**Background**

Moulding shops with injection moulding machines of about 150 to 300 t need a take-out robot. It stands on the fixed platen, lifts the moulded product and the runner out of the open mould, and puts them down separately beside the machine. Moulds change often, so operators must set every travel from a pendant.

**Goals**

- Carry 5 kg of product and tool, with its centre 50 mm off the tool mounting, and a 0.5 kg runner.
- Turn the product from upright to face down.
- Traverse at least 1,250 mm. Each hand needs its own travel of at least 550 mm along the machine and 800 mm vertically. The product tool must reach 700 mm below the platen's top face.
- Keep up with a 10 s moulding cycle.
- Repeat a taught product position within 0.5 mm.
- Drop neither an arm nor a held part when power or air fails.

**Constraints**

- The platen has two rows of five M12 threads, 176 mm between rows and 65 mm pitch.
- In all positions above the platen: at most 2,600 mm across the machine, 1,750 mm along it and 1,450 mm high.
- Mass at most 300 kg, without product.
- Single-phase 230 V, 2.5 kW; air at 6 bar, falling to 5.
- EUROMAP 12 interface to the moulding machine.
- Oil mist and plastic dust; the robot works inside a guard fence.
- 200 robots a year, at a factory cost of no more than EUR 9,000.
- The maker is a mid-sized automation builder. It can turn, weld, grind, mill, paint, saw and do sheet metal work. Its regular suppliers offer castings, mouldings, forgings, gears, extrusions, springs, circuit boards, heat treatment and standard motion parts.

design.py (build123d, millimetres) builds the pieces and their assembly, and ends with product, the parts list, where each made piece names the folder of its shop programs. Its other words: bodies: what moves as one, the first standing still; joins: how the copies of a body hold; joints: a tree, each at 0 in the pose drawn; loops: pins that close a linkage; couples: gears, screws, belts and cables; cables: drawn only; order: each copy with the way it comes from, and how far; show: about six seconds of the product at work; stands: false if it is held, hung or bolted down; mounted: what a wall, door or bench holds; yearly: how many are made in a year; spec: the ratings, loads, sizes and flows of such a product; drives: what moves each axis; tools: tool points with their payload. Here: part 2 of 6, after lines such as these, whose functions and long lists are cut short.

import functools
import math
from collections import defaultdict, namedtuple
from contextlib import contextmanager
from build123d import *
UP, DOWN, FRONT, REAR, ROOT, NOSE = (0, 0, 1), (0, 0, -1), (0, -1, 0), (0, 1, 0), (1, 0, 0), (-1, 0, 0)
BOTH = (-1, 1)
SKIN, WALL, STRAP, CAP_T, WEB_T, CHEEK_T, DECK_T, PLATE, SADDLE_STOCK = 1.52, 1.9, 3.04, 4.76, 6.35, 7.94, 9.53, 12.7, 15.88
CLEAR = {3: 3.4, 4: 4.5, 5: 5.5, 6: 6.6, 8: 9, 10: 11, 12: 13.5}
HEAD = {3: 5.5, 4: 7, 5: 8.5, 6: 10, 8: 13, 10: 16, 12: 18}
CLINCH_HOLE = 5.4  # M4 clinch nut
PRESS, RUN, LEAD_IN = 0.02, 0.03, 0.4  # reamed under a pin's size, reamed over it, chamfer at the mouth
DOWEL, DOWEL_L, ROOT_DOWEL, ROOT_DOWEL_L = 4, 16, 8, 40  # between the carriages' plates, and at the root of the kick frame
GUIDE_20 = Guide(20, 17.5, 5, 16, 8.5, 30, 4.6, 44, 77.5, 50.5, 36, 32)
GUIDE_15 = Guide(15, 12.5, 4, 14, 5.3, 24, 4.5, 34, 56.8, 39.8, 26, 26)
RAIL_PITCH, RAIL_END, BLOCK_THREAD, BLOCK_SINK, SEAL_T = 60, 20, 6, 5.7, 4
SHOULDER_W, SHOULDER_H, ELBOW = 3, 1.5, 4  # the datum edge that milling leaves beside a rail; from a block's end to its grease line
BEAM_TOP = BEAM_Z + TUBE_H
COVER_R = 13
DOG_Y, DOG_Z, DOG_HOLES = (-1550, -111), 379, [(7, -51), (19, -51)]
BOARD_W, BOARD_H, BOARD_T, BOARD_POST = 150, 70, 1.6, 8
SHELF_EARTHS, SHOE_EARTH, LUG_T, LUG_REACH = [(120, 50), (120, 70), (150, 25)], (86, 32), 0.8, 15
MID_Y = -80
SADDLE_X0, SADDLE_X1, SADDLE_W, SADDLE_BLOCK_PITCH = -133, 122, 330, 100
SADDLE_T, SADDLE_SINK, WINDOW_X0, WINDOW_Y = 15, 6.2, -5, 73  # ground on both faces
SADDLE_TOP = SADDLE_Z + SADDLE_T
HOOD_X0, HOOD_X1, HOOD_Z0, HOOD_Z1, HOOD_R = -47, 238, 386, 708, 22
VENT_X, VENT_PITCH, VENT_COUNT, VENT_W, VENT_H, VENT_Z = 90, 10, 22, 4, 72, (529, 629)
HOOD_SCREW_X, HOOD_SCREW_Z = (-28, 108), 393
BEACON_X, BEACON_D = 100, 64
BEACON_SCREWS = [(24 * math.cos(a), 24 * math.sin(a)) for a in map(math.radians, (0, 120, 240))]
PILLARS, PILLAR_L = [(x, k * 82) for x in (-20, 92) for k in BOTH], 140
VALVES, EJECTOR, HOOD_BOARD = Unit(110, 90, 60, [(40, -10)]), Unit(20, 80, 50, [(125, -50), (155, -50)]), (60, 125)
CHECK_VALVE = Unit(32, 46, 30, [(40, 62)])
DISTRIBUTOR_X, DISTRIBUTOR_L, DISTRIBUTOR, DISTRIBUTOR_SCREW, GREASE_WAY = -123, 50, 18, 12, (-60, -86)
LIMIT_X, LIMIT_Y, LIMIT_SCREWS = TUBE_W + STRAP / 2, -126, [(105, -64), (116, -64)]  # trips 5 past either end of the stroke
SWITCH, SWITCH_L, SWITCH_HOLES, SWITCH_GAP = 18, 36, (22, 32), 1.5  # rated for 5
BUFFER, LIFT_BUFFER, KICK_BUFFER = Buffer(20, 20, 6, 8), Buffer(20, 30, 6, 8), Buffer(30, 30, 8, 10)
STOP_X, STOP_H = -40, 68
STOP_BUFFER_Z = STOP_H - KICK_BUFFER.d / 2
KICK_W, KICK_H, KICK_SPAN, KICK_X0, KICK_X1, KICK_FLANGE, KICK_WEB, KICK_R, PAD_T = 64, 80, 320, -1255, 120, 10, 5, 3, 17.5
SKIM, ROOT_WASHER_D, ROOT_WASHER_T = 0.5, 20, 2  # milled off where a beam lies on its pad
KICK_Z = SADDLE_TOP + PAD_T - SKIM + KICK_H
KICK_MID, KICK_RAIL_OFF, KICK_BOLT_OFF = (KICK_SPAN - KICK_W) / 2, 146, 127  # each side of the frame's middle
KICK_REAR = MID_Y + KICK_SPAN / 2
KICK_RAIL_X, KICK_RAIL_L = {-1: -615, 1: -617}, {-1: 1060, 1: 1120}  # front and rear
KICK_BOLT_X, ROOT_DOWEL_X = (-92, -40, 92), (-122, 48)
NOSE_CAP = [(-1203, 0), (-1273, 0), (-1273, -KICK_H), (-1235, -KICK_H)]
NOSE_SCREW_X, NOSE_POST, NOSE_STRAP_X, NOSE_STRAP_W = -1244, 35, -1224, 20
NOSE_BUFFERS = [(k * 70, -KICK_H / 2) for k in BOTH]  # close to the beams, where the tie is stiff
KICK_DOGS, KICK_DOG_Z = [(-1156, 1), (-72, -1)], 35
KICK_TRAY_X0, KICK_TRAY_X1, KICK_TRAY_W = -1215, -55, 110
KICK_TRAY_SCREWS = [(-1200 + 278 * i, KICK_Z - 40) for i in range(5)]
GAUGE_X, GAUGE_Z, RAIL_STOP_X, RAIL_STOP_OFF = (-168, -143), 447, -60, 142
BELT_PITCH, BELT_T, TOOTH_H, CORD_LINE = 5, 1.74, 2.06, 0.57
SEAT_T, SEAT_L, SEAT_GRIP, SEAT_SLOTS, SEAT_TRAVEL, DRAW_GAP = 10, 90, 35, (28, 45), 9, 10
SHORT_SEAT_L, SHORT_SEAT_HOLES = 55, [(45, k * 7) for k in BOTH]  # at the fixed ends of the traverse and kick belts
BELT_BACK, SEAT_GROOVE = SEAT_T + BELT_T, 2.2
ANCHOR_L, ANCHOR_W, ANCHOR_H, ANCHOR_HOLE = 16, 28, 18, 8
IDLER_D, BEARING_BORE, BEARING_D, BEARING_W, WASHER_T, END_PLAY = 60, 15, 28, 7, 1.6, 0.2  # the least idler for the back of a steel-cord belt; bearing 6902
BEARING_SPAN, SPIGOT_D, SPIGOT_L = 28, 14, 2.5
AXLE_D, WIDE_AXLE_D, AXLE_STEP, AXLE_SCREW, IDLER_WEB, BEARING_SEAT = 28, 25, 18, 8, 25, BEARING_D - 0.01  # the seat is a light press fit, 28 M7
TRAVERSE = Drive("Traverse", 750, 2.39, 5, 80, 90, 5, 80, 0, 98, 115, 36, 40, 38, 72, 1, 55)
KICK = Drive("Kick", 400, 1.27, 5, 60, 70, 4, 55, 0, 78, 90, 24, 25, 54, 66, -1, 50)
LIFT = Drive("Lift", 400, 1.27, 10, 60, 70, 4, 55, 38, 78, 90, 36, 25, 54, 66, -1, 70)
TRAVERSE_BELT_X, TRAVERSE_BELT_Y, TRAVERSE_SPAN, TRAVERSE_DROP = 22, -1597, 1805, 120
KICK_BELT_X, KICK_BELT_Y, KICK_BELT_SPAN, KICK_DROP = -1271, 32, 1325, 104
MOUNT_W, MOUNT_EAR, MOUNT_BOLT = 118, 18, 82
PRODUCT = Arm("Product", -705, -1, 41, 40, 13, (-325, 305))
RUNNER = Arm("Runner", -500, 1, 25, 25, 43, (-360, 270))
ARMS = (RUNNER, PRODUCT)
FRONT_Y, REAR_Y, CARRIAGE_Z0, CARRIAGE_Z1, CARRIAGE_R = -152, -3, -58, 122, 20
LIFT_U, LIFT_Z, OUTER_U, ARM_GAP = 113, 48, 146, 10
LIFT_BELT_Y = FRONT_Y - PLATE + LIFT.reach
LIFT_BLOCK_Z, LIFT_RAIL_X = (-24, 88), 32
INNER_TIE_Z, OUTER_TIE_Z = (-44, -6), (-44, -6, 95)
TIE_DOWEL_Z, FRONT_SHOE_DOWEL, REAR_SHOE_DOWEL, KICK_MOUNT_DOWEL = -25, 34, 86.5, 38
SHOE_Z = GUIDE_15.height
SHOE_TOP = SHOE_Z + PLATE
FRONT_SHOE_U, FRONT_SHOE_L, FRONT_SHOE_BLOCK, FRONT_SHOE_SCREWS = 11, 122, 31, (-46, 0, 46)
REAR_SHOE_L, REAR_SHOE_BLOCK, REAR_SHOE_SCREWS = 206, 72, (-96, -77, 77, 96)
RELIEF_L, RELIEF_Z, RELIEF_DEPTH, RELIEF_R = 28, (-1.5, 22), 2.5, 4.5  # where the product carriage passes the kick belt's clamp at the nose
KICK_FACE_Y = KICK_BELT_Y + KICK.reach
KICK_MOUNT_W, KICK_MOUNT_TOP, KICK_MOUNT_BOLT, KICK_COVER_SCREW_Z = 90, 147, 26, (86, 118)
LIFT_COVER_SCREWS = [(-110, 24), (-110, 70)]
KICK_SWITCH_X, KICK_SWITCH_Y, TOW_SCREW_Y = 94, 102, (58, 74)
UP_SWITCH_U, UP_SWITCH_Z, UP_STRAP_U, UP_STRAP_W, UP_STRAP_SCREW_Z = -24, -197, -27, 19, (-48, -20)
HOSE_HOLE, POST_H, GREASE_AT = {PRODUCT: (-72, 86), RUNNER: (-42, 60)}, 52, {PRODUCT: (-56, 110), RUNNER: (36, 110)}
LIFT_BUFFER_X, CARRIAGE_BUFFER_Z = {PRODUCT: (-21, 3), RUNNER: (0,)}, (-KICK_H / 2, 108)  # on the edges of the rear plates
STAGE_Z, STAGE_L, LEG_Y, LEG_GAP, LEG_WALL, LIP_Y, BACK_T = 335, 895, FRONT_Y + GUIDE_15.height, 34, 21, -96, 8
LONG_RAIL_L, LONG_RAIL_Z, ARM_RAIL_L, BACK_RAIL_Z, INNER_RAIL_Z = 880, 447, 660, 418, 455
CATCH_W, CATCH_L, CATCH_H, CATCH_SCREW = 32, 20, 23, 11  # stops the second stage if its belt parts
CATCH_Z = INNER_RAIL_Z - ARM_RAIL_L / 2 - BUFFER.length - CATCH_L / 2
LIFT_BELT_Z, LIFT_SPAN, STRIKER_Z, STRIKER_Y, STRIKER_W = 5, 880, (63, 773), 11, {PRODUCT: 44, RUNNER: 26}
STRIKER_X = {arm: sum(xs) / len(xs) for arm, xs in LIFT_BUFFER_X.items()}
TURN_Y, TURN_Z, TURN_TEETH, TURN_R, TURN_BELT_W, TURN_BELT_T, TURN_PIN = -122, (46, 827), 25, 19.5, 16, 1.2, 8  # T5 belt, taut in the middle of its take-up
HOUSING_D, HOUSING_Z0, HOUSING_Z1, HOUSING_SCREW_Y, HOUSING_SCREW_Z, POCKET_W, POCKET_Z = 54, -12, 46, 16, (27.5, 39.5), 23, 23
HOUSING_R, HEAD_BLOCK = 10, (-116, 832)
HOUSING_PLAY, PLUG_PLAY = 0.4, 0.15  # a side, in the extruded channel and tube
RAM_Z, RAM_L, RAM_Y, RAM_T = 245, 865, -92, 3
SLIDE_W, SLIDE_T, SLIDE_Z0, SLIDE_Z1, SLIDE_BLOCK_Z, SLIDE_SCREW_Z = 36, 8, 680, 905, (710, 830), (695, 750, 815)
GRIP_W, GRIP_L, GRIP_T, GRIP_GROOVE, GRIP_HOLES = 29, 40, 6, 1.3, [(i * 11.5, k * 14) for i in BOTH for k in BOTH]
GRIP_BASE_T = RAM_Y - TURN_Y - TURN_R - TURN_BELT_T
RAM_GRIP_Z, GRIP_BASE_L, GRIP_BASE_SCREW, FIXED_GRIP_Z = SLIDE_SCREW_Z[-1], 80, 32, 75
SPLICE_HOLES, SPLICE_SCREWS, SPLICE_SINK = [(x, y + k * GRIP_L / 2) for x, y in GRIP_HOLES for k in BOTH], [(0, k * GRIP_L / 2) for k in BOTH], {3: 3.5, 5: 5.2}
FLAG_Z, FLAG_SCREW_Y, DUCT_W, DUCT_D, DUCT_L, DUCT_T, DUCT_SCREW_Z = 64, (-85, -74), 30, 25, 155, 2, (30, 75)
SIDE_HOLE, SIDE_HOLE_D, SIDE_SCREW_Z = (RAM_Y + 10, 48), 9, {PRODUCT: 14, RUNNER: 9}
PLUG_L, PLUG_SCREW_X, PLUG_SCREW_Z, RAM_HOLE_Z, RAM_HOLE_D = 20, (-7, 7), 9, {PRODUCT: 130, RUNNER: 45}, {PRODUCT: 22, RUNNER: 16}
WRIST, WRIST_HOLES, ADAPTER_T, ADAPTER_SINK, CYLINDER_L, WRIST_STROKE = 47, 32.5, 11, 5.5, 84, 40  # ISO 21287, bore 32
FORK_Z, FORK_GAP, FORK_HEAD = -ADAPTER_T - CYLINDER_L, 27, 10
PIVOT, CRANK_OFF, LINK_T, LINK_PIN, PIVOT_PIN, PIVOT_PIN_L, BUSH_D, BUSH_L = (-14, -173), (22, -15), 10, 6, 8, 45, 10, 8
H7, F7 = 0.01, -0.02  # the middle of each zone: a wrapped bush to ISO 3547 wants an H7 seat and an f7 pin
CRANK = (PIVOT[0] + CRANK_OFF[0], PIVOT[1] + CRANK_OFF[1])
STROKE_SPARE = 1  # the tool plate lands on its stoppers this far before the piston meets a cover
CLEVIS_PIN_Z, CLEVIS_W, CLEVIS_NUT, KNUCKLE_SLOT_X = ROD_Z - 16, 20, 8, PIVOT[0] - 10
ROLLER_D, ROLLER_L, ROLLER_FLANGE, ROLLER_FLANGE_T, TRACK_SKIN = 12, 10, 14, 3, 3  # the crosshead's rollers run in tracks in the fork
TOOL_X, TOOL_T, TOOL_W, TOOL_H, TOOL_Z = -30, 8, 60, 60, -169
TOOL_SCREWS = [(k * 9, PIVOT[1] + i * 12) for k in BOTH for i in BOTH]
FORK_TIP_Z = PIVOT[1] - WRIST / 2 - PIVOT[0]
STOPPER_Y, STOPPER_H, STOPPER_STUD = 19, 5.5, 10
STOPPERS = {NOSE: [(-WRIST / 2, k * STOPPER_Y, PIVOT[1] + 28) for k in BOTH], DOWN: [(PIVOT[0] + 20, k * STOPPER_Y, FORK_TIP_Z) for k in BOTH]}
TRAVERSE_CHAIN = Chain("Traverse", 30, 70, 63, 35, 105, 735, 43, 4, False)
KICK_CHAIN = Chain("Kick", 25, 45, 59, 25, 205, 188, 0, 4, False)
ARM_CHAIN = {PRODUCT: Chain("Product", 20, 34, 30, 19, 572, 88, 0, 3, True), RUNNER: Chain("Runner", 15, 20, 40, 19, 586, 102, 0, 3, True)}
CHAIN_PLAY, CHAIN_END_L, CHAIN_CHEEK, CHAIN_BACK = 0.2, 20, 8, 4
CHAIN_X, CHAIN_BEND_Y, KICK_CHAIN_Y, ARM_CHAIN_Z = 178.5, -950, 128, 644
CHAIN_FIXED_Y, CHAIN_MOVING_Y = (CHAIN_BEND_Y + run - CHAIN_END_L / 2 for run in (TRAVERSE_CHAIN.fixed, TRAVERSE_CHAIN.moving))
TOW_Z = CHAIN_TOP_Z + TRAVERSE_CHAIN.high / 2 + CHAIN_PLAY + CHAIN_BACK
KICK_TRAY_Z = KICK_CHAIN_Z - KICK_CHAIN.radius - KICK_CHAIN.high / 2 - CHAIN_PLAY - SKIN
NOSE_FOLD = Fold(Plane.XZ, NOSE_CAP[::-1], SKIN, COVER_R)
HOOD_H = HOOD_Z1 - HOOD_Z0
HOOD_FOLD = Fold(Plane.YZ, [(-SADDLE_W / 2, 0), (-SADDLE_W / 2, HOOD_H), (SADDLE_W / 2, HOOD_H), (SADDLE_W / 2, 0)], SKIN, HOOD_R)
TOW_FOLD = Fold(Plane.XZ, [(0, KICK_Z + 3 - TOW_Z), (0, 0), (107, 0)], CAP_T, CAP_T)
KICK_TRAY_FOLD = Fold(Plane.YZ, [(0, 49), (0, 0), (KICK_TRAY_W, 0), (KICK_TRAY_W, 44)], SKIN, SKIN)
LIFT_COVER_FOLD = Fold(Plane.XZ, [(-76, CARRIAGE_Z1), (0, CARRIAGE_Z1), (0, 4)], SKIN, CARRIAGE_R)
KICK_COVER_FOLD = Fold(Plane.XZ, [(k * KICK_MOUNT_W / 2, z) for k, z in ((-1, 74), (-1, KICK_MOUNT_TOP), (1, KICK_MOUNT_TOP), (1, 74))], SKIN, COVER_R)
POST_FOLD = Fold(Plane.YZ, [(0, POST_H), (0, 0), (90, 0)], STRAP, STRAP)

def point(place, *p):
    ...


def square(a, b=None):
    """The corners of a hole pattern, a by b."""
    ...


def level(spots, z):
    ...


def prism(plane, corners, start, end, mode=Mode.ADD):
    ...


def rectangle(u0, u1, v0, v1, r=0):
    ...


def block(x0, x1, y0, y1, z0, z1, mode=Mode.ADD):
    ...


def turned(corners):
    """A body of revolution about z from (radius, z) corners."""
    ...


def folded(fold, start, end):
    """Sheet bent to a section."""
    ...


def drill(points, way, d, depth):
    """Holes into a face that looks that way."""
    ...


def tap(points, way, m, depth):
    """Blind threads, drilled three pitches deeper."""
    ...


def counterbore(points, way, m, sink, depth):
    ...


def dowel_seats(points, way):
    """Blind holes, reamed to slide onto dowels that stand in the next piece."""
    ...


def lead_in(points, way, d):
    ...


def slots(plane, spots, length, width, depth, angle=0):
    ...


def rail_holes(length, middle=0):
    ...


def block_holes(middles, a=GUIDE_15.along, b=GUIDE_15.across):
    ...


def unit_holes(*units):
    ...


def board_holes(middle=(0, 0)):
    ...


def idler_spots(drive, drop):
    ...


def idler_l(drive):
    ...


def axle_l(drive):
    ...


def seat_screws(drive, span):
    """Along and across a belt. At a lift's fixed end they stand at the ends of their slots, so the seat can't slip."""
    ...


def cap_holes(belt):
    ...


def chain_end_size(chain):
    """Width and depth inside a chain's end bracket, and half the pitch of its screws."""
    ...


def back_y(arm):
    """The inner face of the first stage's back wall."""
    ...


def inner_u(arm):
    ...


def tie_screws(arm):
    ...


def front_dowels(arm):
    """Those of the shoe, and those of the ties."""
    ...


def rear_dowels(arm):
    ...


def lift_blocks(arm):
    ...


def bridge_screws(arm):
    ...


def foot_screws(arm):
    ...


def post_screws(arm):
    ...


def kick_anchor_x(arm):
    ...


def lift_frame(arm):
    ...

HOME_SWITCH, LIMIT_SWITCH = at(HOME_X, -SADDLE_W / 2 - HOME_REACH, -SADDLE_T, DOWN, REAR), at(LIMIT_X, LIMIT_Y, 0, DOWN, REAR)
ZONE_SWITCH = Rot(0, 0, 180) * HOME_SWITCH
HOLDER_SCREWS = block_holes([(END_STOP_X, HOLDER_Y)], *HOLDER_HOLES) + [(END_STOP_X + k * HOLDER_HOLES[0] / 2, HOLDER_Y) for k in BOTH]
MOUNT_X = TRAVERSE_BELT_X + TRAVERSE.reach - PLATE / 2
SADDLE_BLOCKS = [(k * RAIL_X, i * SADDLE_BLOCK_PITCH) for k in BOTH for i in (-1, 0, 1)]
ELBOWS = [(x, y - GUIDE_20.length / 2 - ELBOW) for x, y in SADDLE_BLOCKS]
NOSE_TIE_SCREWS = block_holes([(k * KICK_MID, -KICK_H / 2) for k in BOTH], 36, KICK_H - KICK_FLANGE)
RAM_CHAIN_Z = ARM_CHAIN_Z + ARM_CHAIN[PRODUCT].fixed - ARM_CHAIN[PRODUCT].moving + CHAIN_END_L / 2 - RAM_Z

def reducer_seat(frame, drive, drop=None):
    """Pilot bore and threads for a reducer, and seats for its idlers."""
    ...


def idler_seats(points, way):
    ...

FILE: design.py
def make_output_board():
    with BuildPart() as board:
        block(-BOARD_W / 2, BOARD_W / 2, -BOARD_H / 2, BOARD_H / 2, 0, BOARD_T)
        drill(level(board_holes(), BOARD_T), UP, 3.2, BOARD_T)
    return board.part


# ---------------------------------------------------------------- belt fittings

def toothed_seat(belt, length):
    """Grooved for seven teeth of an HTD 5M belt."""
    half = belt / 2 + 9.5
    block(SEAT_L - length, SEAT_L, -half, half, 0, SEAT_T)
    slots(Plane.XY.offset(SEAT_T), [(SEAT_L - SEAT_GRIP + BELT_PITCH * (i + 0.5), 0) for i in range(SEAT_GRIP // BELT_PITCH)], belt + 3.5, 3.3, SEAT_GROOVE, 90)
    drill(level(cap_holes(belt), SEAT_T), UP, 4, SEAT_T)


def make_belt_seat(belt):
    """Its slots let the draw screw tension the belt."""
    with BuildPart() as seat:
        toothed_seat(belt, SEAT_L)
        slots(Plane.XY, [(s, 0) for s in SEAT_SLOTS], SEAT_TRAVEL + CLEAR[5], CLEAR[5], SEAT_T)
        tap([(0, 0, SEAT_T / 2)], NOSE, 5, 16)
    return seat.part


def make_short_belt_seat(belt):
    with BuildPart() as seat:
        toothed_seat(belt, SHORT_SEAT_L)
        drill(level(SHORT_SEAT_HOLES, SEAT_T), UP, CLEAR[5], SEAT_T)
    return seat.part


def make_belt_cap(belt):
    half = belt / 2 + 9.5
    with BuildPart() as cap:
        prism(Plane.XY, rectangle(SEAT_L - SEAT_GRIP, SEAT_L, -half, half, 2), 0, CAP_T)
        drill(level(cap_holes(belt), CAP_T), UP, CLEAR[4], CAP_T)
    return cap.part


def make_anchor_block():
    with BuildPart() as anchor:
        prism(Plane.XY, rectangle(-ANCHOR_L / 2, ANCHOR_L / 2, -ANCHOR_W / 2, ANCHOR_W / 2, 2), 0, ANCHOR_H)
        drill([(0, k * ANCHOR_HOLE, ANCHOR_H) for k in BOTH], UP, CLEAR[4], ANCHOR_H)
        drill([(ANCHOR_L / 2, 0, SEAT_T / 2)], ROOT, CLEAR[5], ANCHOR_L)
    return anchor.part


def make_idler_roller(drive):
    r, seat, h, c = IDLER_D / 2, BEARING_SEAT / 2, idler_l(drive) / 2, LEAD_IN
    end = [(r, h - c), (r - c, h), (seat + c, h), (seat, h - c), (seat, BEARING_SPAN / 2 - BEARING_W), (IDLER_WEB / 2, BEARING_SPAN / 2 - BEARING_W)]
    with BuildPart() as roller:
        turned(end + [(x, -z) for x, z in end[::-1]])
    return roller.part


def make_idler_axle(drive):
    length, r, bore, c = axle_l(drive), BEARING_BORE / 2, CLEAR[AXLE_SCREW] / 2, LEAD_IN
    shoulder, bar, step, spigot = length - END_PLAY - BEARING_SPAN, (WIDE_AXLE_D if drive is TRAVERSE else AXLE_D) / 2, AXLE_STEP / 2, SPIGOT_D / 2 - RUN
    with BuildPart() as axle:
        turned([(bore, -SPIGOT_L), (spigot - c, -SPIGOT_L), (spigot, c - SPIGOT_L), (spigot, 0), (bar, 0), (bar, shoulder - 1 - c), (bar - c, shoulder - 1),
                (step, shoulder - 1), (step, shoulder), (r, shoulder), (r, length - c), (r - c, length), (bore, length)])
    return axle.part


# ---------------------------------------------------------------- saddle, hood and kick frame

def make_saddle():
    with BuildPart() as saddle:
        prism(Plane.XY, rectangle(SADDLE_X0, SADDLE_X1, -SADDLE_W / 2, SADDLE_W / 2, 3), -SADDLE_T, 0)
        prism(Plane.XY, rectangle(WINDOW_X0, MOUNT_X + PLATE / 2 + 6, -WINDOW_Y, WINDOW_Y, 6), -SADDLE_T, 0, Mode.SUBTRACT)
        prism(Plane.XY, rectangle(LIMIT_X - SWITCH / 2 - 1, LIMIT_X + SWITCH, LIMIT_Y - 6, LIMIT_Y + SWITCH_L + 4, 3), -SADDLE_T, 0, Mode.SUBTRACT)
        counterbore(level(block_holes(SADDLE_BLOCKS, GUIDE_20.across, GUIDE_20.along), 0), UP, 5, SADDLE_SINK, SADDLE_T)
        drill([(x, k * KICK_BOLT_OFF, 0) for x in KICK_BOLT_X for k in BOTH], UP, 10, SADDLE_T)
        drill(level([(MOUNT_X, k * MOUNT_BOLT) for k in BOTH] + PILLARS + [(STOP_X + 10, k * 15) for k in BOTH], 0), UP, 6, SADDLE_T)
        drill([(x, k * KICK_BOLT_OFF, 0) for x in ROOT_DOWEL_X for k in BOTH], UP, ROOT_DOWEL - PRESS, SADDLE_T)
        drill(level(HOLDER_SCREWS, 0), UP, CLEAR[6], SADDLE_T)
        drill(level([GREASE_WAY] + [(x, y) for x, y in ELBOWS if abs(y) < WINDOW_Y], 0), UP, 11, SADDLE_T)  # grease lines
        tap([point(switch, s, 0, 0) for switch in (HOME_SWITCH, ZONE_SWITCH) for s in SWITCH_HOLES], DOWN, 3, 8)
        tap(level(LIMIT_SCREWS + [(DISTRIBUTOR_X, k * DISTRIBUTOR_SCREW) for k in BOTH], 0), UP, 4, 9)
        for k in BOTH:
            tap([(x, k * SADDLE_W / 2, HOOD_SCREW_Z - SADDLE_TOP) for x in HOOD_SCREW_X], (0, k, 0), 4, 8)
    return saddle.part


def make_limit_strap():
    x0, y = LIMIT_SCREWS[0]
    inner, outer, tip = LIMIT_X - 5, LIMIT_X + SWITCH / 2, LIMIT_Y + SWITCH_HOLES[0] - 6
    with BuildPart() as strap:
        prism(Plane.XY, [(x0 - 6, y + 8, 2), (x0 - 6, y - 8, 2), (inner, y - 8, 3), (inner, tip, 2), (outer, tip, 2), (outer, y + 8, 4)], 0, CAP_T)
        drill(level(LIMIT_SCREWS, CAP_T), UP, CLEAR[4], CAP_T)
        drill([point(LIMIT_SWITCH, s, 0, 0) for s in SWITCH_HOLES], DOWN, 3, CAP_T)
    return strap.part


def make_traverse_mount():
    """Stands on the saddle by two ears and reaches down through its window."""
    w, ear, foot = MOUNT_W / 2, MOUNT_BOLT + 9, SADDLE_TOP - BEAM_TOP - TRAVERSE_DROP
    half = [(w, 16 - TRAVERSE_DROP, 3), (w, foot, 4.5), (ear, foot), (ear, foot + MOUNT_EAR), (w - 4, foot + MOUNT_EAR, 8), (w - 4, 53, 6)]
    with BuildPart() as mount:
        prism(Plane.XY, half + [(-c[0], *c[1:]) for c in half[::-1]], 0, PLATE)
        reducer_seat(Location(), TRAVERSE, TRAVERSE_DROP)
        drill([(k * MOUNT_BOLT, foot + MOUNT_EAR, PLATE / 2) for k in BOTH], REAR, CLEAR[6], MOUNT_EAR)
    return mount.part


def make_root_stop():
    with BuildPart() as stop:
        block(0, 20, -24, 24, 0, STOP_H)
        counterbore([(10, k * 15, STOP_H) for k in BOTH], UP, 6, STOP_H - 38, STOP_H)
        drill([(0, 0, STOP_BUFFER_Z)], NOSE, KICK_BUFFER.thread, 20)
    return stop.part


def make_valve_shelf():
    with BuildPart() as shelf:
        prism(Plane.XY, rectangle(-35, 175, -100, 163, 6), -CAP_T, 0)
        drill(level(PILLARS, 0), UP, CLEAR[6], CAP_T)
        drill(level(unit_holes(VALVES, EJECTOR, CHECK_VALVE), 0), UP, 4, CAP_T)
        drill(level(board_holes(HOOD_BOARD), 0), UP, 3, CAP_T)
        drill(level(SHELF_EARTHS, 0), UP, 5, CAP_T)
    return shelf.part


def make_hood():
    reach = SADDLE_W / 2 + SKIN
    with BuildPart() as hood:
        folded(HOOD_FOLD, HOOD_X0 + SKIN, HOOD_X1 - SKIN)
        with Locations(*[(VENT_X, 0, z - HOOD_Z0) for z in VENT_Z]):
            with GridLocations(VENT_PITCH, 1, VENT_COUNT, 1):
                Box(VENT_W, 2 * reach, VENT_H, mode=Mode.SUBTRACT)
        prism(Plane.XZ, rectangle(CHAIN_X - 41, CHAIN_X + 41, -10, TOW_Z - HOOD_Z0, 5), -reach, reach, Mode.SUBTRACT)
        drill([(x, reach, HOOD_SCREW_Z - HOOD_Z0) for x in HOOD_SCREW_X], REAR, CLEAR[5], 2 * reach)
        drill([(BEACON_X, 0, HOOD_H)], DOWN, 14, SKIN)
        drill([(BEACON_X + x, y, HOOD_H) for x, y in BEACON_SCREWS], DOWN, CLEAR[4], SKIN)
    return hood.part


def hood_panel(foot):
    w, h, r = SADDLE_W / 2 + SKIN, HOOD_H + SKIN, HOOD_R + SKIN
    prism(Plane.YZ, [(-w, foot), (w, foot), (w, h, r), (-w, h, r)], 0, SKIN)


def make_hood_front():
    foot, y = KICK_Z + 2 - HOOD_Z0, KICK_BELT_Y - MID_Y
    with BuildPart() as panel:
        hood_panel(foot)
        for k in BOTH:  # ways for the kick belt and for the switches' leads
            prism(Plane.YZ, rectangle(k * y - 17, k * y + 17, foot - 10, foot + 15, 4), 0, SKIN, Mode.SUBTRACT)
    return panel.part


def make_hood_back():
    with BuildPart() as panel:
        hood_panel(0)
    return panel.part


def make_kick_pad():
    with BuildPart() as pad:
        block(SADDLE_X0, KICK_X1, -KICK_W / 2 + 1, KICK_W / 2 - 1, 0, PAD_T)
        drill([(x, 0, PAD_T) for x in KICK_BOLT_X], UP, CLEAR[10], PAD_T)
        drill([(x, 0, PAD_T) for x in ROOT_DOWEL_X], UP, ROOT_DOWEL + RUN, PAD_T)
    return pad.part


def kick_section(side):
    """Outline and void of a kick beam, with a raised land that is milled to the rail's seat."""
    w, rail = KICK_W / 2, KICK_RAIL_OFF - KICK_MID
    y0, y1 = sorted((side * (rail - GUIDE_15.size / 2), side * (rail + GUIDE_15.size / 2 + SHOULDER_W)))
    box = rectangle(-w, w, -KICK_H, 0, KICK_R)
    return box[:3] + [(y1, 0), (y1, SHOULDER_H), (y0, SHOULDER_H), (y0, 0)] + box[3:], rectangle(KICK_WEB - w, w - KICK_WEB, KICK_FLANGE - KICK_H, -KICK_FLANGE, KICK_R)


def make_kick_beam(side):
    """side -1: the front beam; 1: the rear one, which carries the belt, the tray and the dogs."""
    w, bolt, rail = KICK_W / 2, side * (KICK_BOLT_OFF - KICK_MID), side * (KICK_RAIL_OFF - KICK_MID)
    (shape, void), middle, length = kick_section(side), KICK_RAIL_X[side], KICK_RAIL_L[side]
    with BuildPart() as beam:
        prism(Plane.YZ, shape, KICK_X0, KICK_X1)
        prism(Plane.YZ, void, KICK_X0, KICK_X1, Mode.SUBTRACT)
        block(KICK_X0, KICK_X1, 0, rail + side * GUIDE_15.size / 2, 0, SHOULDER_H, Mode.SUBTRACT)
        for k, end in zip(BOTH, (KICK_X0, KICK_X1)):
            block(middle + k * length / 2, end, -w, w, 0, SHOULDER_H, Mode.SUBTRACT)
        block(SADDLE_X0 - 2, KICK_X1, -w, w, -KICK_H, SKIM - KICK_H, Mode.SUBTRACT)
        drill([(x, rail, 0) for x in rail_holes(length, middle)], UP, 4, KICK_FLANGE)
        drill([(x, bolt, 0) for x in KICK_BOLT_X], UP, ROOT_WASHER_D + 1, KICK_FLANGE)
        drill([(x, bolt, 0) for x in ROOT_DOWEL_X], UP, CLEAR[10], KICK_FLANGE)
        drill([(x, bolt, -KICK_H) for x in ROOT_DOWEL_X], DOWN, ROOT_DOWEL + RUN, KICK_FLANGE)
        drill([(x, bolt, -KICK_H) for x in KICK_BOLT_X], DOWN, CLEAR[10], KICK_FLANGE)
        drill([(NOSE_STRAP_X, 0, -KICK_H)], DOWN, 5, KICK_FLANGE)
        tap([(KICK_X0, y, z - KICK_H / 2) for y, z in square(36, KICK_H - KICK_FLANGE)], NOSE, 5, 14)
        for z, way in ((0, UP), (-KICK_H, DOWN)):
            drill([(NOSE_SCREW_X, 0, z)], way, 4, KICK_FLANGE)
        if side > 0:
            y, far = KICK_BELT_Y - MID_Y - KICK_MID, KICK_BELT_X + KICK_BELT_SPAN
            drill([(KICK_BELT_X + s, y + v, 0) for s, v in seat_screws(KICK, KICK_BELT_SPAN)], UP, 5, KICK_FLANGE)
            drill([(far + DRAW_GAP + ANCHOR_L / 2, y + k * ANCHOR_HOLE, 0) for k in BOTH], UP, 4, KICK_FLANGE)
            drill([(x, w, z - KICK_Z) for x, z in KICK_TRAY_SCREWS], REAR, 4, KICK_WEB)
            drill([(x + k * u, w, KICK_DOG_Z + v) for x, k in KICK_DOGS for u, v in DOG_HOLES], REAR, 4, KICK_WEB)
        else:
            drill([(RAIL_STOP_X, KICK_MID - RAIL_STOP_OFF + k * ANCHOR_HOLE, 0) for k in BOTH], UP, 4, KICK_FLANGE)
            drill([(x, -w, GAUGE_Z - KICK_Z + k * 11) for x in GAUGE_X for k in BOTH], FRONT, 3, KICK_WEB)
            tap([(KICK_X1, k * 18, -KICK_FLANGE / 2) for k in BOTH], ROOT, 5, 12)
    return beam.part


def make_nose_tie():
    with BuildPart() as tie:
        prism(Plane.YZ, rectangle(-KICK_SPAN / 2, KICK_SPAN / 2, 0.3 - KICK_H, -0.3, 3), -WEB_T, 0)
        drill([(0, *p) for p in NOSE_TIE_SCREWS], ROOT, CLEAR[5], WEB_T)
        drill([(0, *p) for p in NOSE_BUFFERS], ROOT, KICK_BUFFER.thread, WEB_T)
    return tie.part


def make_nose_strap():
    with BuildPart() as strap:
        prism(Plane.XY, rectangle(-NOSE_STRAP_W / 2, NOSE_STRAP_W / 2, -KICK_SPAN / 2, KICK_SPAN / 2, 2), -WEB_T, 0)
        drill([(0, k * KICK_MID, 0) for k in BOTH], UP, CLEAR[5], WEB_T)
    return strap.part


def make_nose_cap():
    x, y = KICK_BELT_X + SEAT_L - SHORT_SEAT_L, KICK_BELT_Y - MID_Y
    with BuildPart() as cap:
        folded(NOSE_FOLD, -KICK_SPAN / 2 - 0.5, KICK_SPAN / 2 + 0.5)
        prism(Plane.XY, rectangle(x - 2, x + 50, y - 24, y + 24, 2), 0, SKIN, Mode.SUBTRACT)
        drill([(NOSE_SCREW_X, k * KICK_MID, SKIN) for k in BOTH], UP, CLEAR[5], KICK_H + 2 * SKIN)
    return cap.part


def make_nose_cheek():
    (x0, _), (x1, _), _, _ = NOSE_CAP
    with BuildPart() as cheek:
        prism(Plane.XZ, [(x0 - x1, SKIN), (-SKIN, SKIN, COVER_R + SKIN), (-SKIN, -KICK_H - SKIN, COVER_R + SKIN), (22, -KICK_H - SKIN)], -SKIN / 2, SKIN / 2)
    return cheek.part


def make_kick_tray():
    half = chain_end_size(KICK_CHAIN)[2]
    with BuildPart() as tray:
        folded(KICK_TRAY_FOLD, KICK_TRAY_X0, KICK_TRAY_X1)
        drill([(x, 0, z - KICK_TRAY_Z) for x, z in KICK_TRAY_SCREWS], FRONT, CLEAR[5], SKIN)
        drill([(kick_anchor_x(arm), KICK_CHAIN_Y - KICK_REAR + k * half, 0) for arm in ARMS for k in BOTH], DOWN, CLINCH_HOLE, SKIN)
    return tray.part


def make_tow_bracket():
    half, y = chain_end_size(TRAVERSE_CHAIN)[2], CHAIN_MOVING_Y - MID_Y + KICK_MID
    with BuildPart() as bracket:
        folded(TOW_FOLD, -28, 28)
        drill([(0, k * 18, KICK_Z - KICK_FLANGE / 2 - TOW_Z) for k in BOTH], NOSE, CLEAR[5], CAP_T)
        drill([(CHAIN_X - KICK_X1 + k * half, y, 0) for k in BOTH], DOWN, 4, CAP_T)
    return bracket.part


# ---------------------------------------------------------------- arm carriages

def upright(arm, inner, y, dowels):
    x0, x1 = arm.side * inner, arm.side * (OUTER_U + PLATE)
    prism(Plane.XZ, [(x0, CARRIAGE_Z0, 2), (x1, CARRIAGE_Z0, 2), (x1, CARRIAGE_Z1, CARRIAGE_R + 1), (x0, CARRIAGE_Z1, 2)], -y - PLATE, -y)
    drill([(x, y, z) for x, z in tie_screws(arm)], FRONT, CLEAR[5], PLATE)
    drill([(x, y, z) for spots in dowels for x, z in spots], FRONT, DOWEL - PRESS, PLATE)


def make_front_plate(arm):
    y = FRONT_Y - PLATE
    with BuildPart() as plate:
        upright(arm, inner_u(arm) - PLATE / 2, y, front_dowels(arm))
        reducer_seat(lift_frame(arm), LIFT, LIFT_U - arm.half)
        drill([(arm.side * FRONT_SHOE_U + x, y, SHOE_Z + PLATE / 2) for x in FRONT_SHOE_SCREWS], FRONT, CLEAR[5], PLATE)
        drill([(GREASE_AT[arm][0], y, GREASE_AT[arm][1])], FRONT, 6, PLATE)
        counterbore([(x, y, FIXED_GRIP_Z + z) for x, z in SPLICE_SCREWS], FRONT, 5, SPLICE_SINK[5], PLATE)
        if arm is PRODUCT:
            counterbore([(x, y, z) for x, z in block_holes(lift_blocks(arm))], FRONT, 4, BLOCK_SINK, PLATE)
    return plate.part


def make_rear_plate(arm):
    y, middle, inner = REAR_Y + PLATE, arm.side * arm.kick, arm.kick - REAR_SHOE_L / 2
    with BuildPart() as plate:
        upright(arm, inner, REAR_Y, rear_dowels(arm))
        drill([(middle + x, y, SHOE_Z + PLATE / 2) for x in REAR_SHOE_SCREWS], REAR, CLEAR[5], PLATE)
        idler_seats([(middle + x, y, KICK_DROP + z) for x, z in idler_spots(KICK, KICK_DROP)], REAR)
        drill([(arm.side * UP_STRAP_U, y, z) for z in UP_STRAP_SCREW_Z], REAR, CLEAR[4], PLATE)
        drill([(HOSE_HOLE[arm][0], y, HOSE_HOLE[arm][1])], REAR, RAM_HOLE_D[arm], PLATE)
        tap(level(post_screws(arm), CARRIAGE_Z1), UP, 4, 10)
        for z, way in ((CARRIAGE_Z0, DOWN), (CARRIAGE_Z1, UP)):
            tap([(x, REAR_Y + PLATE / 2, z) for x in LIFT_BUFFER_X[arm]], way, LIFT_BUFFER.thread, 10)
        if arm is RUNNER:
            counterbore([(x, y, z) for x, z in block_holes(lift_blocks(arm))], REAR, 4, BLOCK_SINK, PLATE)
        else:
            tap([(arm.side * inner, REAR_Y + PLATE / 2, z) for z in CARRIAGE_BUFFER_Z], ROOT, BUFFER.thread, 10)
            edge = arm.side * (OUTER_U + PLATE)
            prism(Plane.XZ, rectangle(edge - RELIEF_L, edge + RELIEF_L, *RELIEF_Z, RELIEF_R), -y, RELIEF_DEPTH - y, Mode.SUBTRACT)
    return plate.part


def make_tie_plate(heights):
    with BuildPart() as tie:
        block(-PLATE / 2, PLATE / 2, FRONT_Y, REAR_Y, CARRIAGE_Z0, heights[-1] + 7)
        for y, way in ((FRONT_Y, FRONT), (REAR_Y, REAR)):
            tap([(0, y, z) for z in heights], way, 5, 14)
            dowel_seats([(0, y, TIE_DOWEL_Z)], way)
        if heights == OUTER_TIE_Z:
            drill([(PLATE / 2, *p) for p in LIFT_COVER_SCREWS], ROOT, 4, PLATE)
    return tie.part


def make_front_shoe():
    edge = FRONT_Y - PLATE - MID_Y + KICK_RAIL_OFF
    with BuildPart() as shoe:
        prism(Plane.XY, rectangle(-FRONT_SHOE_L / 2, FRONT_SHOE_L / 2, -19, edge, 2), 0, PLATE)
        counterbore(level(block_holes([(k * FRONT_SHOE_BLOCK, 0) for k in BOTH]), PLATE), UP, 4, BLOCK_SINK, PLATE)
        tap([(x, edge, PLATE / 2) for x in FRONT_SHOE_SCREWS], REAR, 5, 14)
        dowel_seats([(k * FRONT_SHOE_DOWEL, edge, PLATE / 2) for k in BOTH], REAR)
    return shoe.part


def make_rear_shoe():
    y0, rail = REAR_Y + PLATE, MID_Y + KICK_RAIL_OFF
    half = [(49, 57.5, 4.5), (49, 47.5, 2), (71, 47.5, 4.5), (71, y0), (REAR_SHOE_L / 2, y0, 2), (REAR_SHOE_L / 2, KICK_FACE_Y, 2)]
    with BuildPart() as shoe:
        prism(Plane.XY, half + [(-c[0], *c[1:]) for c in half[::-1]], 0, PLATE)
        counterbore(level(block_holes([(k * REAR_SHOE_BLOCK, rail) for k in BOTH]), PLATE), UP, 4, BLOCK_SINK, PLATE)
        drill([(k * KICK_MOUNT_BOLT, KICK_FACE_Y - PLATE / 2, PLATE) for k in (-1, 0, 1)], UP, CLEAR[6], PLATE)
        drill([(k * SHOE_EARTH[0], SHOE_EARTH[1], PLATE) for k in BOTH], UP, 5, PLATE)
        drill([(k * REAR_SHOE_BLOCK, y, PLATE) for k in BOTH for y in TOW_SCREW_Y], UP, 4, PLATE)
        drill([(k * KICK_SWITCH_X, KICK_SWITCH_Y - s, PLATE) for k in BOTH for s in SWITCH_HOLES], UP, 3, PLATE)
        tap([(x, y0, PLATE / 2) for x in REAR_SHOE_SCREWS], FRONT, 5, 14)
        dowel_seats([(k * REAR_SHOE_DOWEL, y0, PLATE / 2) for k in BOTH], FRONT)
        drill([(k * KICK_MOUNT_DOWEL, KICK_FACE_Y - PLATE / 2, PLATE) for k in BOTH], UP, DOWEL - PRESS, PLATE)
    return shoe.part


def make_kick_mount():
    w, foot, top = KICK_MOUNT_W / 2, SHOE_TOP - KICK_DROP, KICK_MOUNT_TOP - KICK_DROP
    with BuildPart() as mount:
        prism(Plane.XY, [(-w, foot), (w, foot), (w, top, COVER_R + 1), (-w, top, COVER_R + 1)], 0, PLATE)
        reducer_seat(Location(), KICK)
        tap([(k * KICK_MOUNT_BOLT, foot, PLATE / 2) for k in (-1, 0, 1)], FRONT, 6, 14)
        dowel_seats([(k * KICK_MOUNT_DOWEL, foot, PLATE / 2) for k in BOTH], FRONT)
        for k in BOTH:
            tap([(k * w, z - KICK_DROP, PLATE / 2) for z in KICK_COVER_SCREW_Z], (k, 0, 0), 4, 8)
    return mount.part


def make_lift_cover(arm):
    """Drawn for the side of +x; the product arm's is turned half round, so its holes lie the other way."""
    with BuildPart() as cover:
        folded(LIFT_COVER_FOLD, *sorted((arm.side * (PLATE - FRONT_Y), arm.side * 18)))
        drill([(0, arm.side * y, z) for y, z in LIFT_COVER_SCREWS], NOSE, CLEAR[4], SKIN)
        if arm is PRODUCT:  # room for the upper idler
            prism(Plane.XY, rectangle(-90, -49, -LIFT_BELT_Y - 17, -LIFT_BELT_Y + 17, 3), CARRIAGE_Z1, CARRIAGE_Z1 + SKIN, Mode.SUBTRACT)
    return cover.part


def make_kick_cover():
    with BuildPart() as cover:
        folded(KICK_COVER_FOLD, -200, -55)
        drill([(KICK_MOUNT_W, KICK_FACE_Y - PLATE / 2, z) for z in KICK_COVER_SCREW_Z], ROOT, CLEAR[5], 2 * KICK_MOUNT_W)
    return cover.part

def make_tow_strap():
    half = chain_end_size(KICK_CHAIN)[2]
    with BuildPart() as strap:
        prism(Plane.XY, rectangle(-12, 12, TOW_SCREW_Y[0] - 8, KICK_CHAIN_Y + half + 8, 3), 0, CAP_T)
        drill([(0, y, 0) for y in TOW_SCREW_Y], DOWN, CLEAR[4], CAP_T)
        drill([(0, KICK_CHAIN_Y + k * half, 0) for k in BOTH], DOWN, 4, CAP_T)
    return strap.part


def make_switch_strap():
    with BuildPart() as strap:
        prism(Plane.XZ, rectangle(UP_STRAP_U - UP_STRAP_W / 2, UP_STRAP_U + UP_STRAP_W / 2, UP_SWITCH_Z, UP_STRAP_SCREW_Z[1] + 8, 3), -CAP_T / 2, CAP_T / 2)
        drill([(UP_STRAP_U, -CAP_T / 2, z) for z in UP_STRAP_SCREW_Z], FRONT, 4, CAP_T)
        drill([(UP_SWITCH_U, -CAP_T / 2, UP_SWITCH_Z + s) for s in SWITCH_HOLES], FRONT, 3, CAP_T)
    return strap.part


def make_chain_post(arm):
    """Holds the fixed end of the arm's cable chain."""
    chain, face = ARM_CHAIN[arm], RAM_Y + arm.tube
    x, end = -2 * chain.radius, REAR_Y + PLATE - face
    (x0, _), (x1, _) = post_screws(arm)
    blank = [(x - 18, 0), (x + 18, 0), (x + 18, 16), (x1 + 9, end - 26), (x1 + 9, end, 3), (x0 - 9, end, 3), (x0 - 9, end - 16), (x - 18, 36)]
    with BuildPart() as post:
        folded(POST_FOLD, x - 18, 0)
        prism(Plane.XY, blank, 0, POST_H, Mode.INTERSECT)
        drill([(u, y - face, 0) for u, y in post_screws(arm)], DOWN, CLEAR[4], STRAP)
        drill([(x + k * chain_end_size(chain)[2], 0, ARM_CHAIN_Z + CHAIN_END_L / 2 - KICK_Z - CARRIAGE_Z1) for k in BOTH], FRONT, 3, STRAP)
    return post.part


# ---------------------------------------------------------------- telescopic arms

def stage_section(arm):
    """Outline and voids of the first stage: a channel round the second stage, open to the front."""
    gap, w, back = LEG_GAP / 2, arm.half, back_y(arm)

    def leg(k, tip):
        if arm is PRODUCT:
            corners = [(23, back, 2), (23, LIP_Y, 1), (gap, LIP_Y, 1), (gap, tip, 1), (w, tip, 1), (w, -56, 3), (27, -56, 2), (27, back + BACK_T, 5)]
        else:
            corners = [(21, back, 2), (21, LIP_Y, 1), (gap, LIP_Y, 1), (gap, tip, 1), (w, tip, 1), (w, back + BACK_T, 2)]
        return [(k * x, y, r) for x, y, r in corners]

    if arm is RUNNER:
        return leg(1, -124) + leg(-1, -116)[::-1], []
    void = [(LEG_WALL, LEG_Y + 8), (35, LEG_Y + 8), (35, -101), (38, -97), (38, -59), (26, -59), (26, -100), (LEG_WALL, -100)]
    return leg(1, LEG_Y - SHOULDER_H) + leg(-1, LEG_Y - SHOULDER_H)[::-1], [[(k * x, y, 1) for x, y in void] for k in BOTH]


def seat_edge(k):
    """Where a rail's seat ends on the product arm's leg: the master rail lies against this edge, and the other is set to it."""
    return k * (LIFT_RAIL_X - GUIDE_15.size / 2 - (0 if k > 0 else 0.5))


def make_first_stage(arm):
    shape, voids = stage_section(arm)
    back, out = back_y(arm) + BACK_T, (arm.side, 0, 0)
    with BuildPart() as stage:
        prism(Plane.XY, shape, 0, STAGE_L)
        for void in voids:
            prism(Plane.XY, void, 0, STAGE_L, Mode.SUBTRACT)
        drill([(0, back, z) for z in rail_holes(ARM_RAIL_L, INNER_RAIL_Z)], REAR, 4, BACK_T)
        drill([(STRIKER_X[arm] + k * ANCHOR_HOLE, back, z) for k in BOTH for z in STRIKER_Z], REAR, 4, BACK_T)
        drill([(k * CATCH_SCREW, back, CATCH_Z) for k in BOTH], REAR, 5, BACK_T)
        if arm is PRODUCT:
            for k in BOTH:
                block(seat_edge(k), k * arm.half, LEG_Y - SHOULDER_H, LEG_Y, 0, STAGE_L, Mode.SUBTRACT)
            drill([(k * LIFT_RAIL_X, LEG_Y, z) for k in BOTH for z in rail_holes(LONG_RAIL_L, LONG_RAIL_Z)], FRONT, 4, 8)
            drill([(arm.half, HEAD_BLOCK[0], HEAD_BLOCK[1] + k * ANCHOR_HOLE) for k in BOTH], ROOT, 4, 8)
        else:
            drill([(0, back, z) for z in rail_holes(ARM_RAIL_L, BACK_RAIL_Z)], REAR, 4, BACK_T)
        drill([(arm.side * arm.half, LIFT_BELT_Y, LIFT_BELT_Z + s) for s, _ in seat_screws(LIFT, LIFT_SPAN)], out, 5, 8)
        heights = [TURN_Z[0] - z for z in HOUSING_SCREW_Z] + [TURN_Z[1] + z for z in HOUSING_SCREW_Z]
        holes = [(-arm.side * arm.half, TURN_Y + HOUSING_SCREW_Y, z) for z in heights]
        drill(holes, (-arm.side, 0, 0), 7, arm.half)  # wide: the head housing takes up 4 of belt
        if arm is PRODUCT:  # the heads pass the hollow leg's outer wall
            drill(holes, (-arm.side, 0, 0), 10.5, 8)
        tap(level(bridge_screws(arm), STAGE_L), UP, 4, 11)
        tap(level(foot_screws(arm), 0), DOWN, 4, 11)
    return stage.part


def make_head_bridge(arm):
    """Ties the legs at the head, and takes the draw screws of both belts."""
    s, draw = arm.side, arm.half + SEAT_T / 2
    shape = [(-arm.half, -98, 2), (draw + 9, -98, 2), (draw + 9, -131, 2), (14, -131, 4), (14, -140, 4), (-14, -140, 4), (-14, -131, 4), (-arm.half, -131, 2)]
    with BuildPart() as bridge:
        prism(Plane.XY, [(s * x, y, r) for x, y, r in shape], 0, WEB_T)
        drill(level(bridge_screws(arm), WEB_T), UP, CLEAR[4], WEB_T)
        drill([(-s * HOUSING_PLAY, TURN_Y, WEB_T), (s * draw, LIFT_BELT_Y, WEB_T)], UP, CLEAR[5], WEB_T)
    return bridge.part


def make_foot_bridge(arm):
    """Bears on the ends of the legs, and holds the foot pulley's housing in line with the belt's pull"""
    w = arm.half + 2 * (arm is RUNNER)
    with BuildPart() as bridge:
        prism(Plane.XY, rectangle(-w, w, -131, -98, 2), -WEB_T, 0)
        drill(level(foot_screws(arm), 0), UP, CLEAR[4], WEB_T)
        drill([(-arm.side * HOUSING_PLAY, TURN_Y, 0)], UP, CLEAR[5], WEB_T)
    return bridge.part


def make_stage_catch():
    with BuildPart() as catch:
        block(-CATCH_W / 2, CATCH_W / 2, -CATCH_L / 2, CATCH_L / 2, 0, CATCH_H)
        drill([(k * CATCH_SCREW, 0, CATCH_H) for k in BOTH], UP, CLEAR[5], CATCH_H)
        drill([(0, CATCH_L / 2, CATCH_H / 2)], REAR, 6, CATCH_L)
    return catch.part


def make_striker(arm):
    reach = STRIKER_Y - back_y(arm) - BACK_T
    with BuildPart() as striker:
        prism(Plane.XY, rectangle(-STRIKER_W[arm] / 2, STRIKER_W[arm] / 2, -ANCHOR_L / 2, ANCHOR_L / 2, 2), 0, reach)
        counterbore([(k * ANCHOR_HOLE, 0, reach) for k in BOTH], UP, 4, reach - ANCHOR_H, reach)
    return striker.part


def make_pulley_housing():
    w = LEG_GAP / 2 - HOUSING_PLAY
    with BuildPart() as housing:
        prism(Plane.XY, rectangle(-w, w, -HOUSING_D / 2, HOUSING_D / 2, 2), HOUSING_Z0, HOUSING_Z1)
        prism(Plane.YZ, rectangle(-HOUSING_D / 2, HOUSING_D / 2, HOUSING_Z0, HOUSING_Z1)[:3] + [(-HOUSING_D / 2, HOUSING_Z1, HOUSING_R)], -w, w, Mode.INTERSECT)
        prism(Plane.XY, rectangle(-POCKET_W / 2, POCKET_W / 2, -24.5, 24.5, 6), HOUSING_Z0, POCKET_Z, Mode.SUBTRACT)
        drill([(w, 0, 0)], ROOT, TURN_PIN - PRESS, 2 * w)
        lead_in([(w, 0, 0)], ROOT, TURN_PIN)
        for k in BOTH:
            tap([(k * w, HOUSING_SCREW_Y, z) for z in HOUSING_SCREW_Z], (k, 0, 0), 5, 12)
        tap([(0, 0, HOUSING_Z1)], UP, 5, 16)
    return housing.part


def make_second_stage(arm):
    w, back = arm.tube / 2, RAM_Y + arm.tube
    with BuildPart() as ram:
        prism(Plane.XY, rectangle(-w, w, RAM_Y, back, 1), 0, RAM_L)
        block(RAM_T - w, w - RAM_T, RAM_Y + RAM_T, back - RAM_T, 0, RAM_L, Mode.SUBTRACT)
        drill([(0, RAM_Y, z) for z in SLIDE_SCREW_Z], FRONT, HEAD[5] + 1, RAM_T)
        drill([(0, back, z) for z in SLIDE_SCREW_Z], REAR, CLEAR[5], RAM_T)
        drill([(0, RAM_Y, RAM_GRIP_Z + k * GRIP_BASE_SCREW) for k in BOTH], FRONT, CLEAR[4], RAM_T)
        drill([(0, back, RAM_HOLE_Z[arm])], REAR, RAM_HOLE_D[arm], RAM_T)  # hoses
        drill([(-arm.side * w, y, FLAG_Z) for y in FLAG_SCREW_Y], (-arm.side, 0, 0), 3, RAM_T)
        if arm is PRODUCT:
            for y, way in ((RAM_Y, FRONT), (back, REAR)):
                drill([(x, y, PLUG_SCREW_Z) for x in PLUG_SCREW_X], way, CLEAR[4], RAM_T)
            drill([(0, back, z) for z in DUCT_SCREW_Z], REAR, 3, RAM_T)
            drill([(-w, *SIDE_HOLE)], NOSE, SIDE_HOLE_D, RAM_T)
        for k in BOTH:
            drill([(k * w, RAM_Y + w, SIDE_SCREW_Z[arm])], (k, 0, 0), CLEAR[4], RAM_T)
    return ram.part


def make_slide_plate(arm):
    half = chain_end_size(ARM_CHAIN[arm])[2]
    with BuildPart() as plate:
        prism(Plane.XY, rectangle(-SLIDE_W / 2, SLIDE_W / 2, 0, SLIDE_Z1 - SLIDE_Z0, 2), -SLIDE_T, 0)
        counterbore(level(block_holes([(0, z - SLIDE_Z0) for z in SLIDE_BLOCK_Z]), 0), UP, 4, 4.6, SLIDE_T)
        drill([(0, z - SLIDE_Z0, 0) for z in SLIDE_SCREW_Z], UP, 5, SLIDE_T)
        drill([(k * half, RAM_CHAIN_Z - SLIDE_Z0, 0) for k in BOTH], UP, 3, SLIDE_T)
    return plate.part


def make_grip_base():
    """Carries the telescope belt's rear run on the second stage."""
    with BuildPart() as base:
        half = [(8, -GRIP_BASE_L / 2, 2), (8, -GRIP_L / 2, 4.5), (GRIP_W / 2, -GRIP_L / 2), (GRIP_W / 2, GRIP_L / 2), (8, GRIP_L / 2, 4.5), (8, GRIP_BASE_L / 2, 2)]
        prism(Plane.XY, half + [(-c[0], *c[1:]) for c in half[::-1]], 0, GRIP_BASE_T)
        drill(level(GRIP_HOLES, GRIP_BASE_T), UP, 3, GRIP_BASE_T)
        counterbore([(0, k * GRIP_BASE_SCREW, GRIP_BASE_T) for k in BOTH], UP, 4, 4.6, GRIP_BASE_T)
    return base.part


def make_grip_nut_plate():
    """Lies inside the second stage, behind the grip base."""
    with BuildPart() as plate:
        prism(Plane.XY, rectangle(-8, 8, -GRIP_BASE_L / 2, GRIP_BASE_L / 2 + 8, 2), -CAP_T, 0)
        drill([(0, k * GRIP_BASE_SCREW, 0) for k in BOTH], UP, 4, CAP_T)
    return plate.part


def make_grip_spacer():
    """Clamps both ends of the telescope belt to the tapped grip, and is then screwed to the carriage."""
    with BuildPart() as spacer:
        prism(Plane.XY, rectangle(-GRIP_W / 2, GRIP_W / 2, -GRIP_L, GRIP_L, 1), 0, GRIP_BASE_T)
        for k in BOTH:  # rebates for the heads
            block(k * TURN_BELT_W / 2, k * GRIP_W / 2, -GRIP_L, GRIP_L, 0, SPLICE_SINK[3], Mode.SUBTRACT)
        drill(level(SPLICE_HOLES, 0), DOWN, CLEAR[3], GRIP_BASE_T)
        drill(level(SPLICE_SCREWS, 0), DOWN, 5, GRIP_BASE_T)
    return spacer.part


def make_belt_grip(ends):
    """Grooved for seven teeth of a T5 belt, or, tapped, for seven of each of its ends."""
    with BuildPart() as grip:
        prism(Plane.XY, rectangle(-GRIP_W / 2, GRIP_W / 2, -ends * GRIP_L / 2, ends * GRIP_L / 2, 1), 0, GRIP_T)
        slots(Plane.XY, [(0, BELT_PITCH * (i + 0.5 - 3.5 * ends)) for i in range(7 * ends)], TURN_BELT_W + 1.5, 2.8, GRIP_GROOVE)
        drill(level(SPLICE_HOLES if ends == 2 else GRIP_HOLES, GRIP_T), UP, 3 if ends == 2 else CLEAR[3], GRIP_T)
    return grip.part


def make_arm_flag():
    with BuildPart() as flag:
        prism(Plane.YZ, rectangle(RAM_Y + 2, REAR_Y + PLATE - SWITCH - SWITCH_GAP, -8, 8, 2), -STRAP / 2, STRAP / 2)
        drill([(STRAP / 2, y, 0) for y in FLAG_SCREW_Y], ROOT, CLEAR[3], STRAP)
    return flag.part


def make_hose_duct():
    with BuildPart() as duct:
        prism(Plane.XY, rectangle(-DUCT_W / 2, DUCT_W / 2, 0, DUCT_D, 1), 15, DUCT_L)
        block(DUCT_T - DUCT_W / 2, DUCT_W / 2 - DUCT_T, DUCT_T, DUCT_D - DUCT_T, 0, DUCT_L, Mode.SUBTRACT)
        drill([(0, 0, z) for z in DUCT_SCREW_Z], FRONT, CLEAR[3], DUCT_T)
        drill([(0, DUCT_D, z) for z in DUCT_SCREW_Z], REAR, 8.5, DUCT_T)
        drill([(0, 0, RAM_HOLE_Z[PRODUCT])], FRONT, RAM_HOLE_D[PRODUCT] + 3, DUCT_T)
    return duct.part


# ---------------------------------------------------------------- wrist and sprue gripper

def make_wrist_adapter():
    w, c = PRODUCT.tube / 2 - RAM_T - PLUG_PLAY, WRIST_HOLES / 2 - 5
    quarter = [(w, c), (c, c, 4.5), (c, w)]
    plug = [(*(Vector(p[:2]).rotate(Axis.Z, a).to_tuple()[:2]), *p[2:]) for a in (0, 90, 180, 270) for p in quarter]
    with BuildPart() as adapter:
        prism(Plane.XY, rectangle(-WRIST / 2, WRIST / 2, -WRIST / 2, WRIST / 2, 2), -ADAPTER_T, 0)
        prism(Plane.XY, plug, 0, PLUG_L)
        counterbore(level(square(WRIST_HOLES), 0), UP, 5, ADAPTER_SINK, ADAPTER_T)
        for k in BOTH:
            tap([(x, k * w, PLUG_SCREW_Z) for x in PLUG_SCREW_X], (0, k, 0), 4, 10)
            tap([(k * w, 0, SIDE_SCREW_Z[PRODUCT])], (k, 0, 0), 4, 10)
        tap([(k * 6, -WRIST / 2, -ADAPTER_T / 2) for k in BOTH], FRONT, 4, 10)
    return adapter.part


def make_wrist_fork():
    w, (x, z) = WRIST / 2, PIVOT
    with BuildPart() as fork:
        prism(Plane.XZ, [(-w, FORK_Z), (w, FORK_Z), (w, FORK_Z - 16), (12, z + 22, 40), (12, FORK_TIP_Z, 1), (-w, FORK_TIP_Z, 6)], -w, w)
        prism(Plane.YZ, rectangle(-FORK_GAP / 2, FORK_GAP / 2, z - 30, FORK_Z - FORK_HEAD, 7.5), -w, w, Mode.SUBTRACT)
        slots(Plane.XZ.offset(-w), [(0, CLEVIS_PIN_Z - STROKE_SPARE + WRIST_STROKE / 2)], WRIST_STROKE + ROLLER_D + 1, ROLLER_D + 0.1, WRIST - TRACK_SKIN, 90)
        drill([(0, 0, FORK_Z)], UP, 24, 25)
        tap(level(square(WRIST_HOLES), FORK_Z), UP, 5, 12)
        drill([(x, w, z)], REAR, PIVOT_PIN + H7, WRIST)
        lead_in([(x, -w, z)], FRONT, PIVOT_PIN)
        drill([(-w, k * STOPPER_Y, z) for k in BOTH], NOSE, 4, w + x)  # set screws on the pivot pin
        for way, spots in STOPPERS.items():
            tap(spots, way, 4, STOPPER_STUD + 1)
    return fork.part


def make_wrist_knuckle():
    w, (x, z), (cx, cz) = FORK_GAP / 2 - 0.1, PIVOT, CRANK
    with BuildPart() as knuckle:
        prism(Plane.XZ, [(TOOL_X, cz - 7), (cx + 20, cz - 7, 7), (x - 8, z + 19), (TOOL_X, z + 19)], -w, w)
        prism(Plane.XY, rectangle(KNUCKLE_SLOT_X, cx + 20, -LINK_T / 2 - 0.2, LINK_T / 2 + 0.2, 4.5), cz - 10, z + 25, Mode.SUBTRACT)
        for (u, v), d in ((PIVOT, BUSH_D + H7), (CRANK, LINK_PIN - PRESS)):
            drill([(u, w, v)], REAR, d, 2 * w)
            for k in BOTH:
                lead_in([(u, k * w, v)], (0, k, 0), d)
        tap([(TOOL_X, *p) for p in TOOL_SCREWS], NOSE, 4, 9.5)
    return knuckle.part
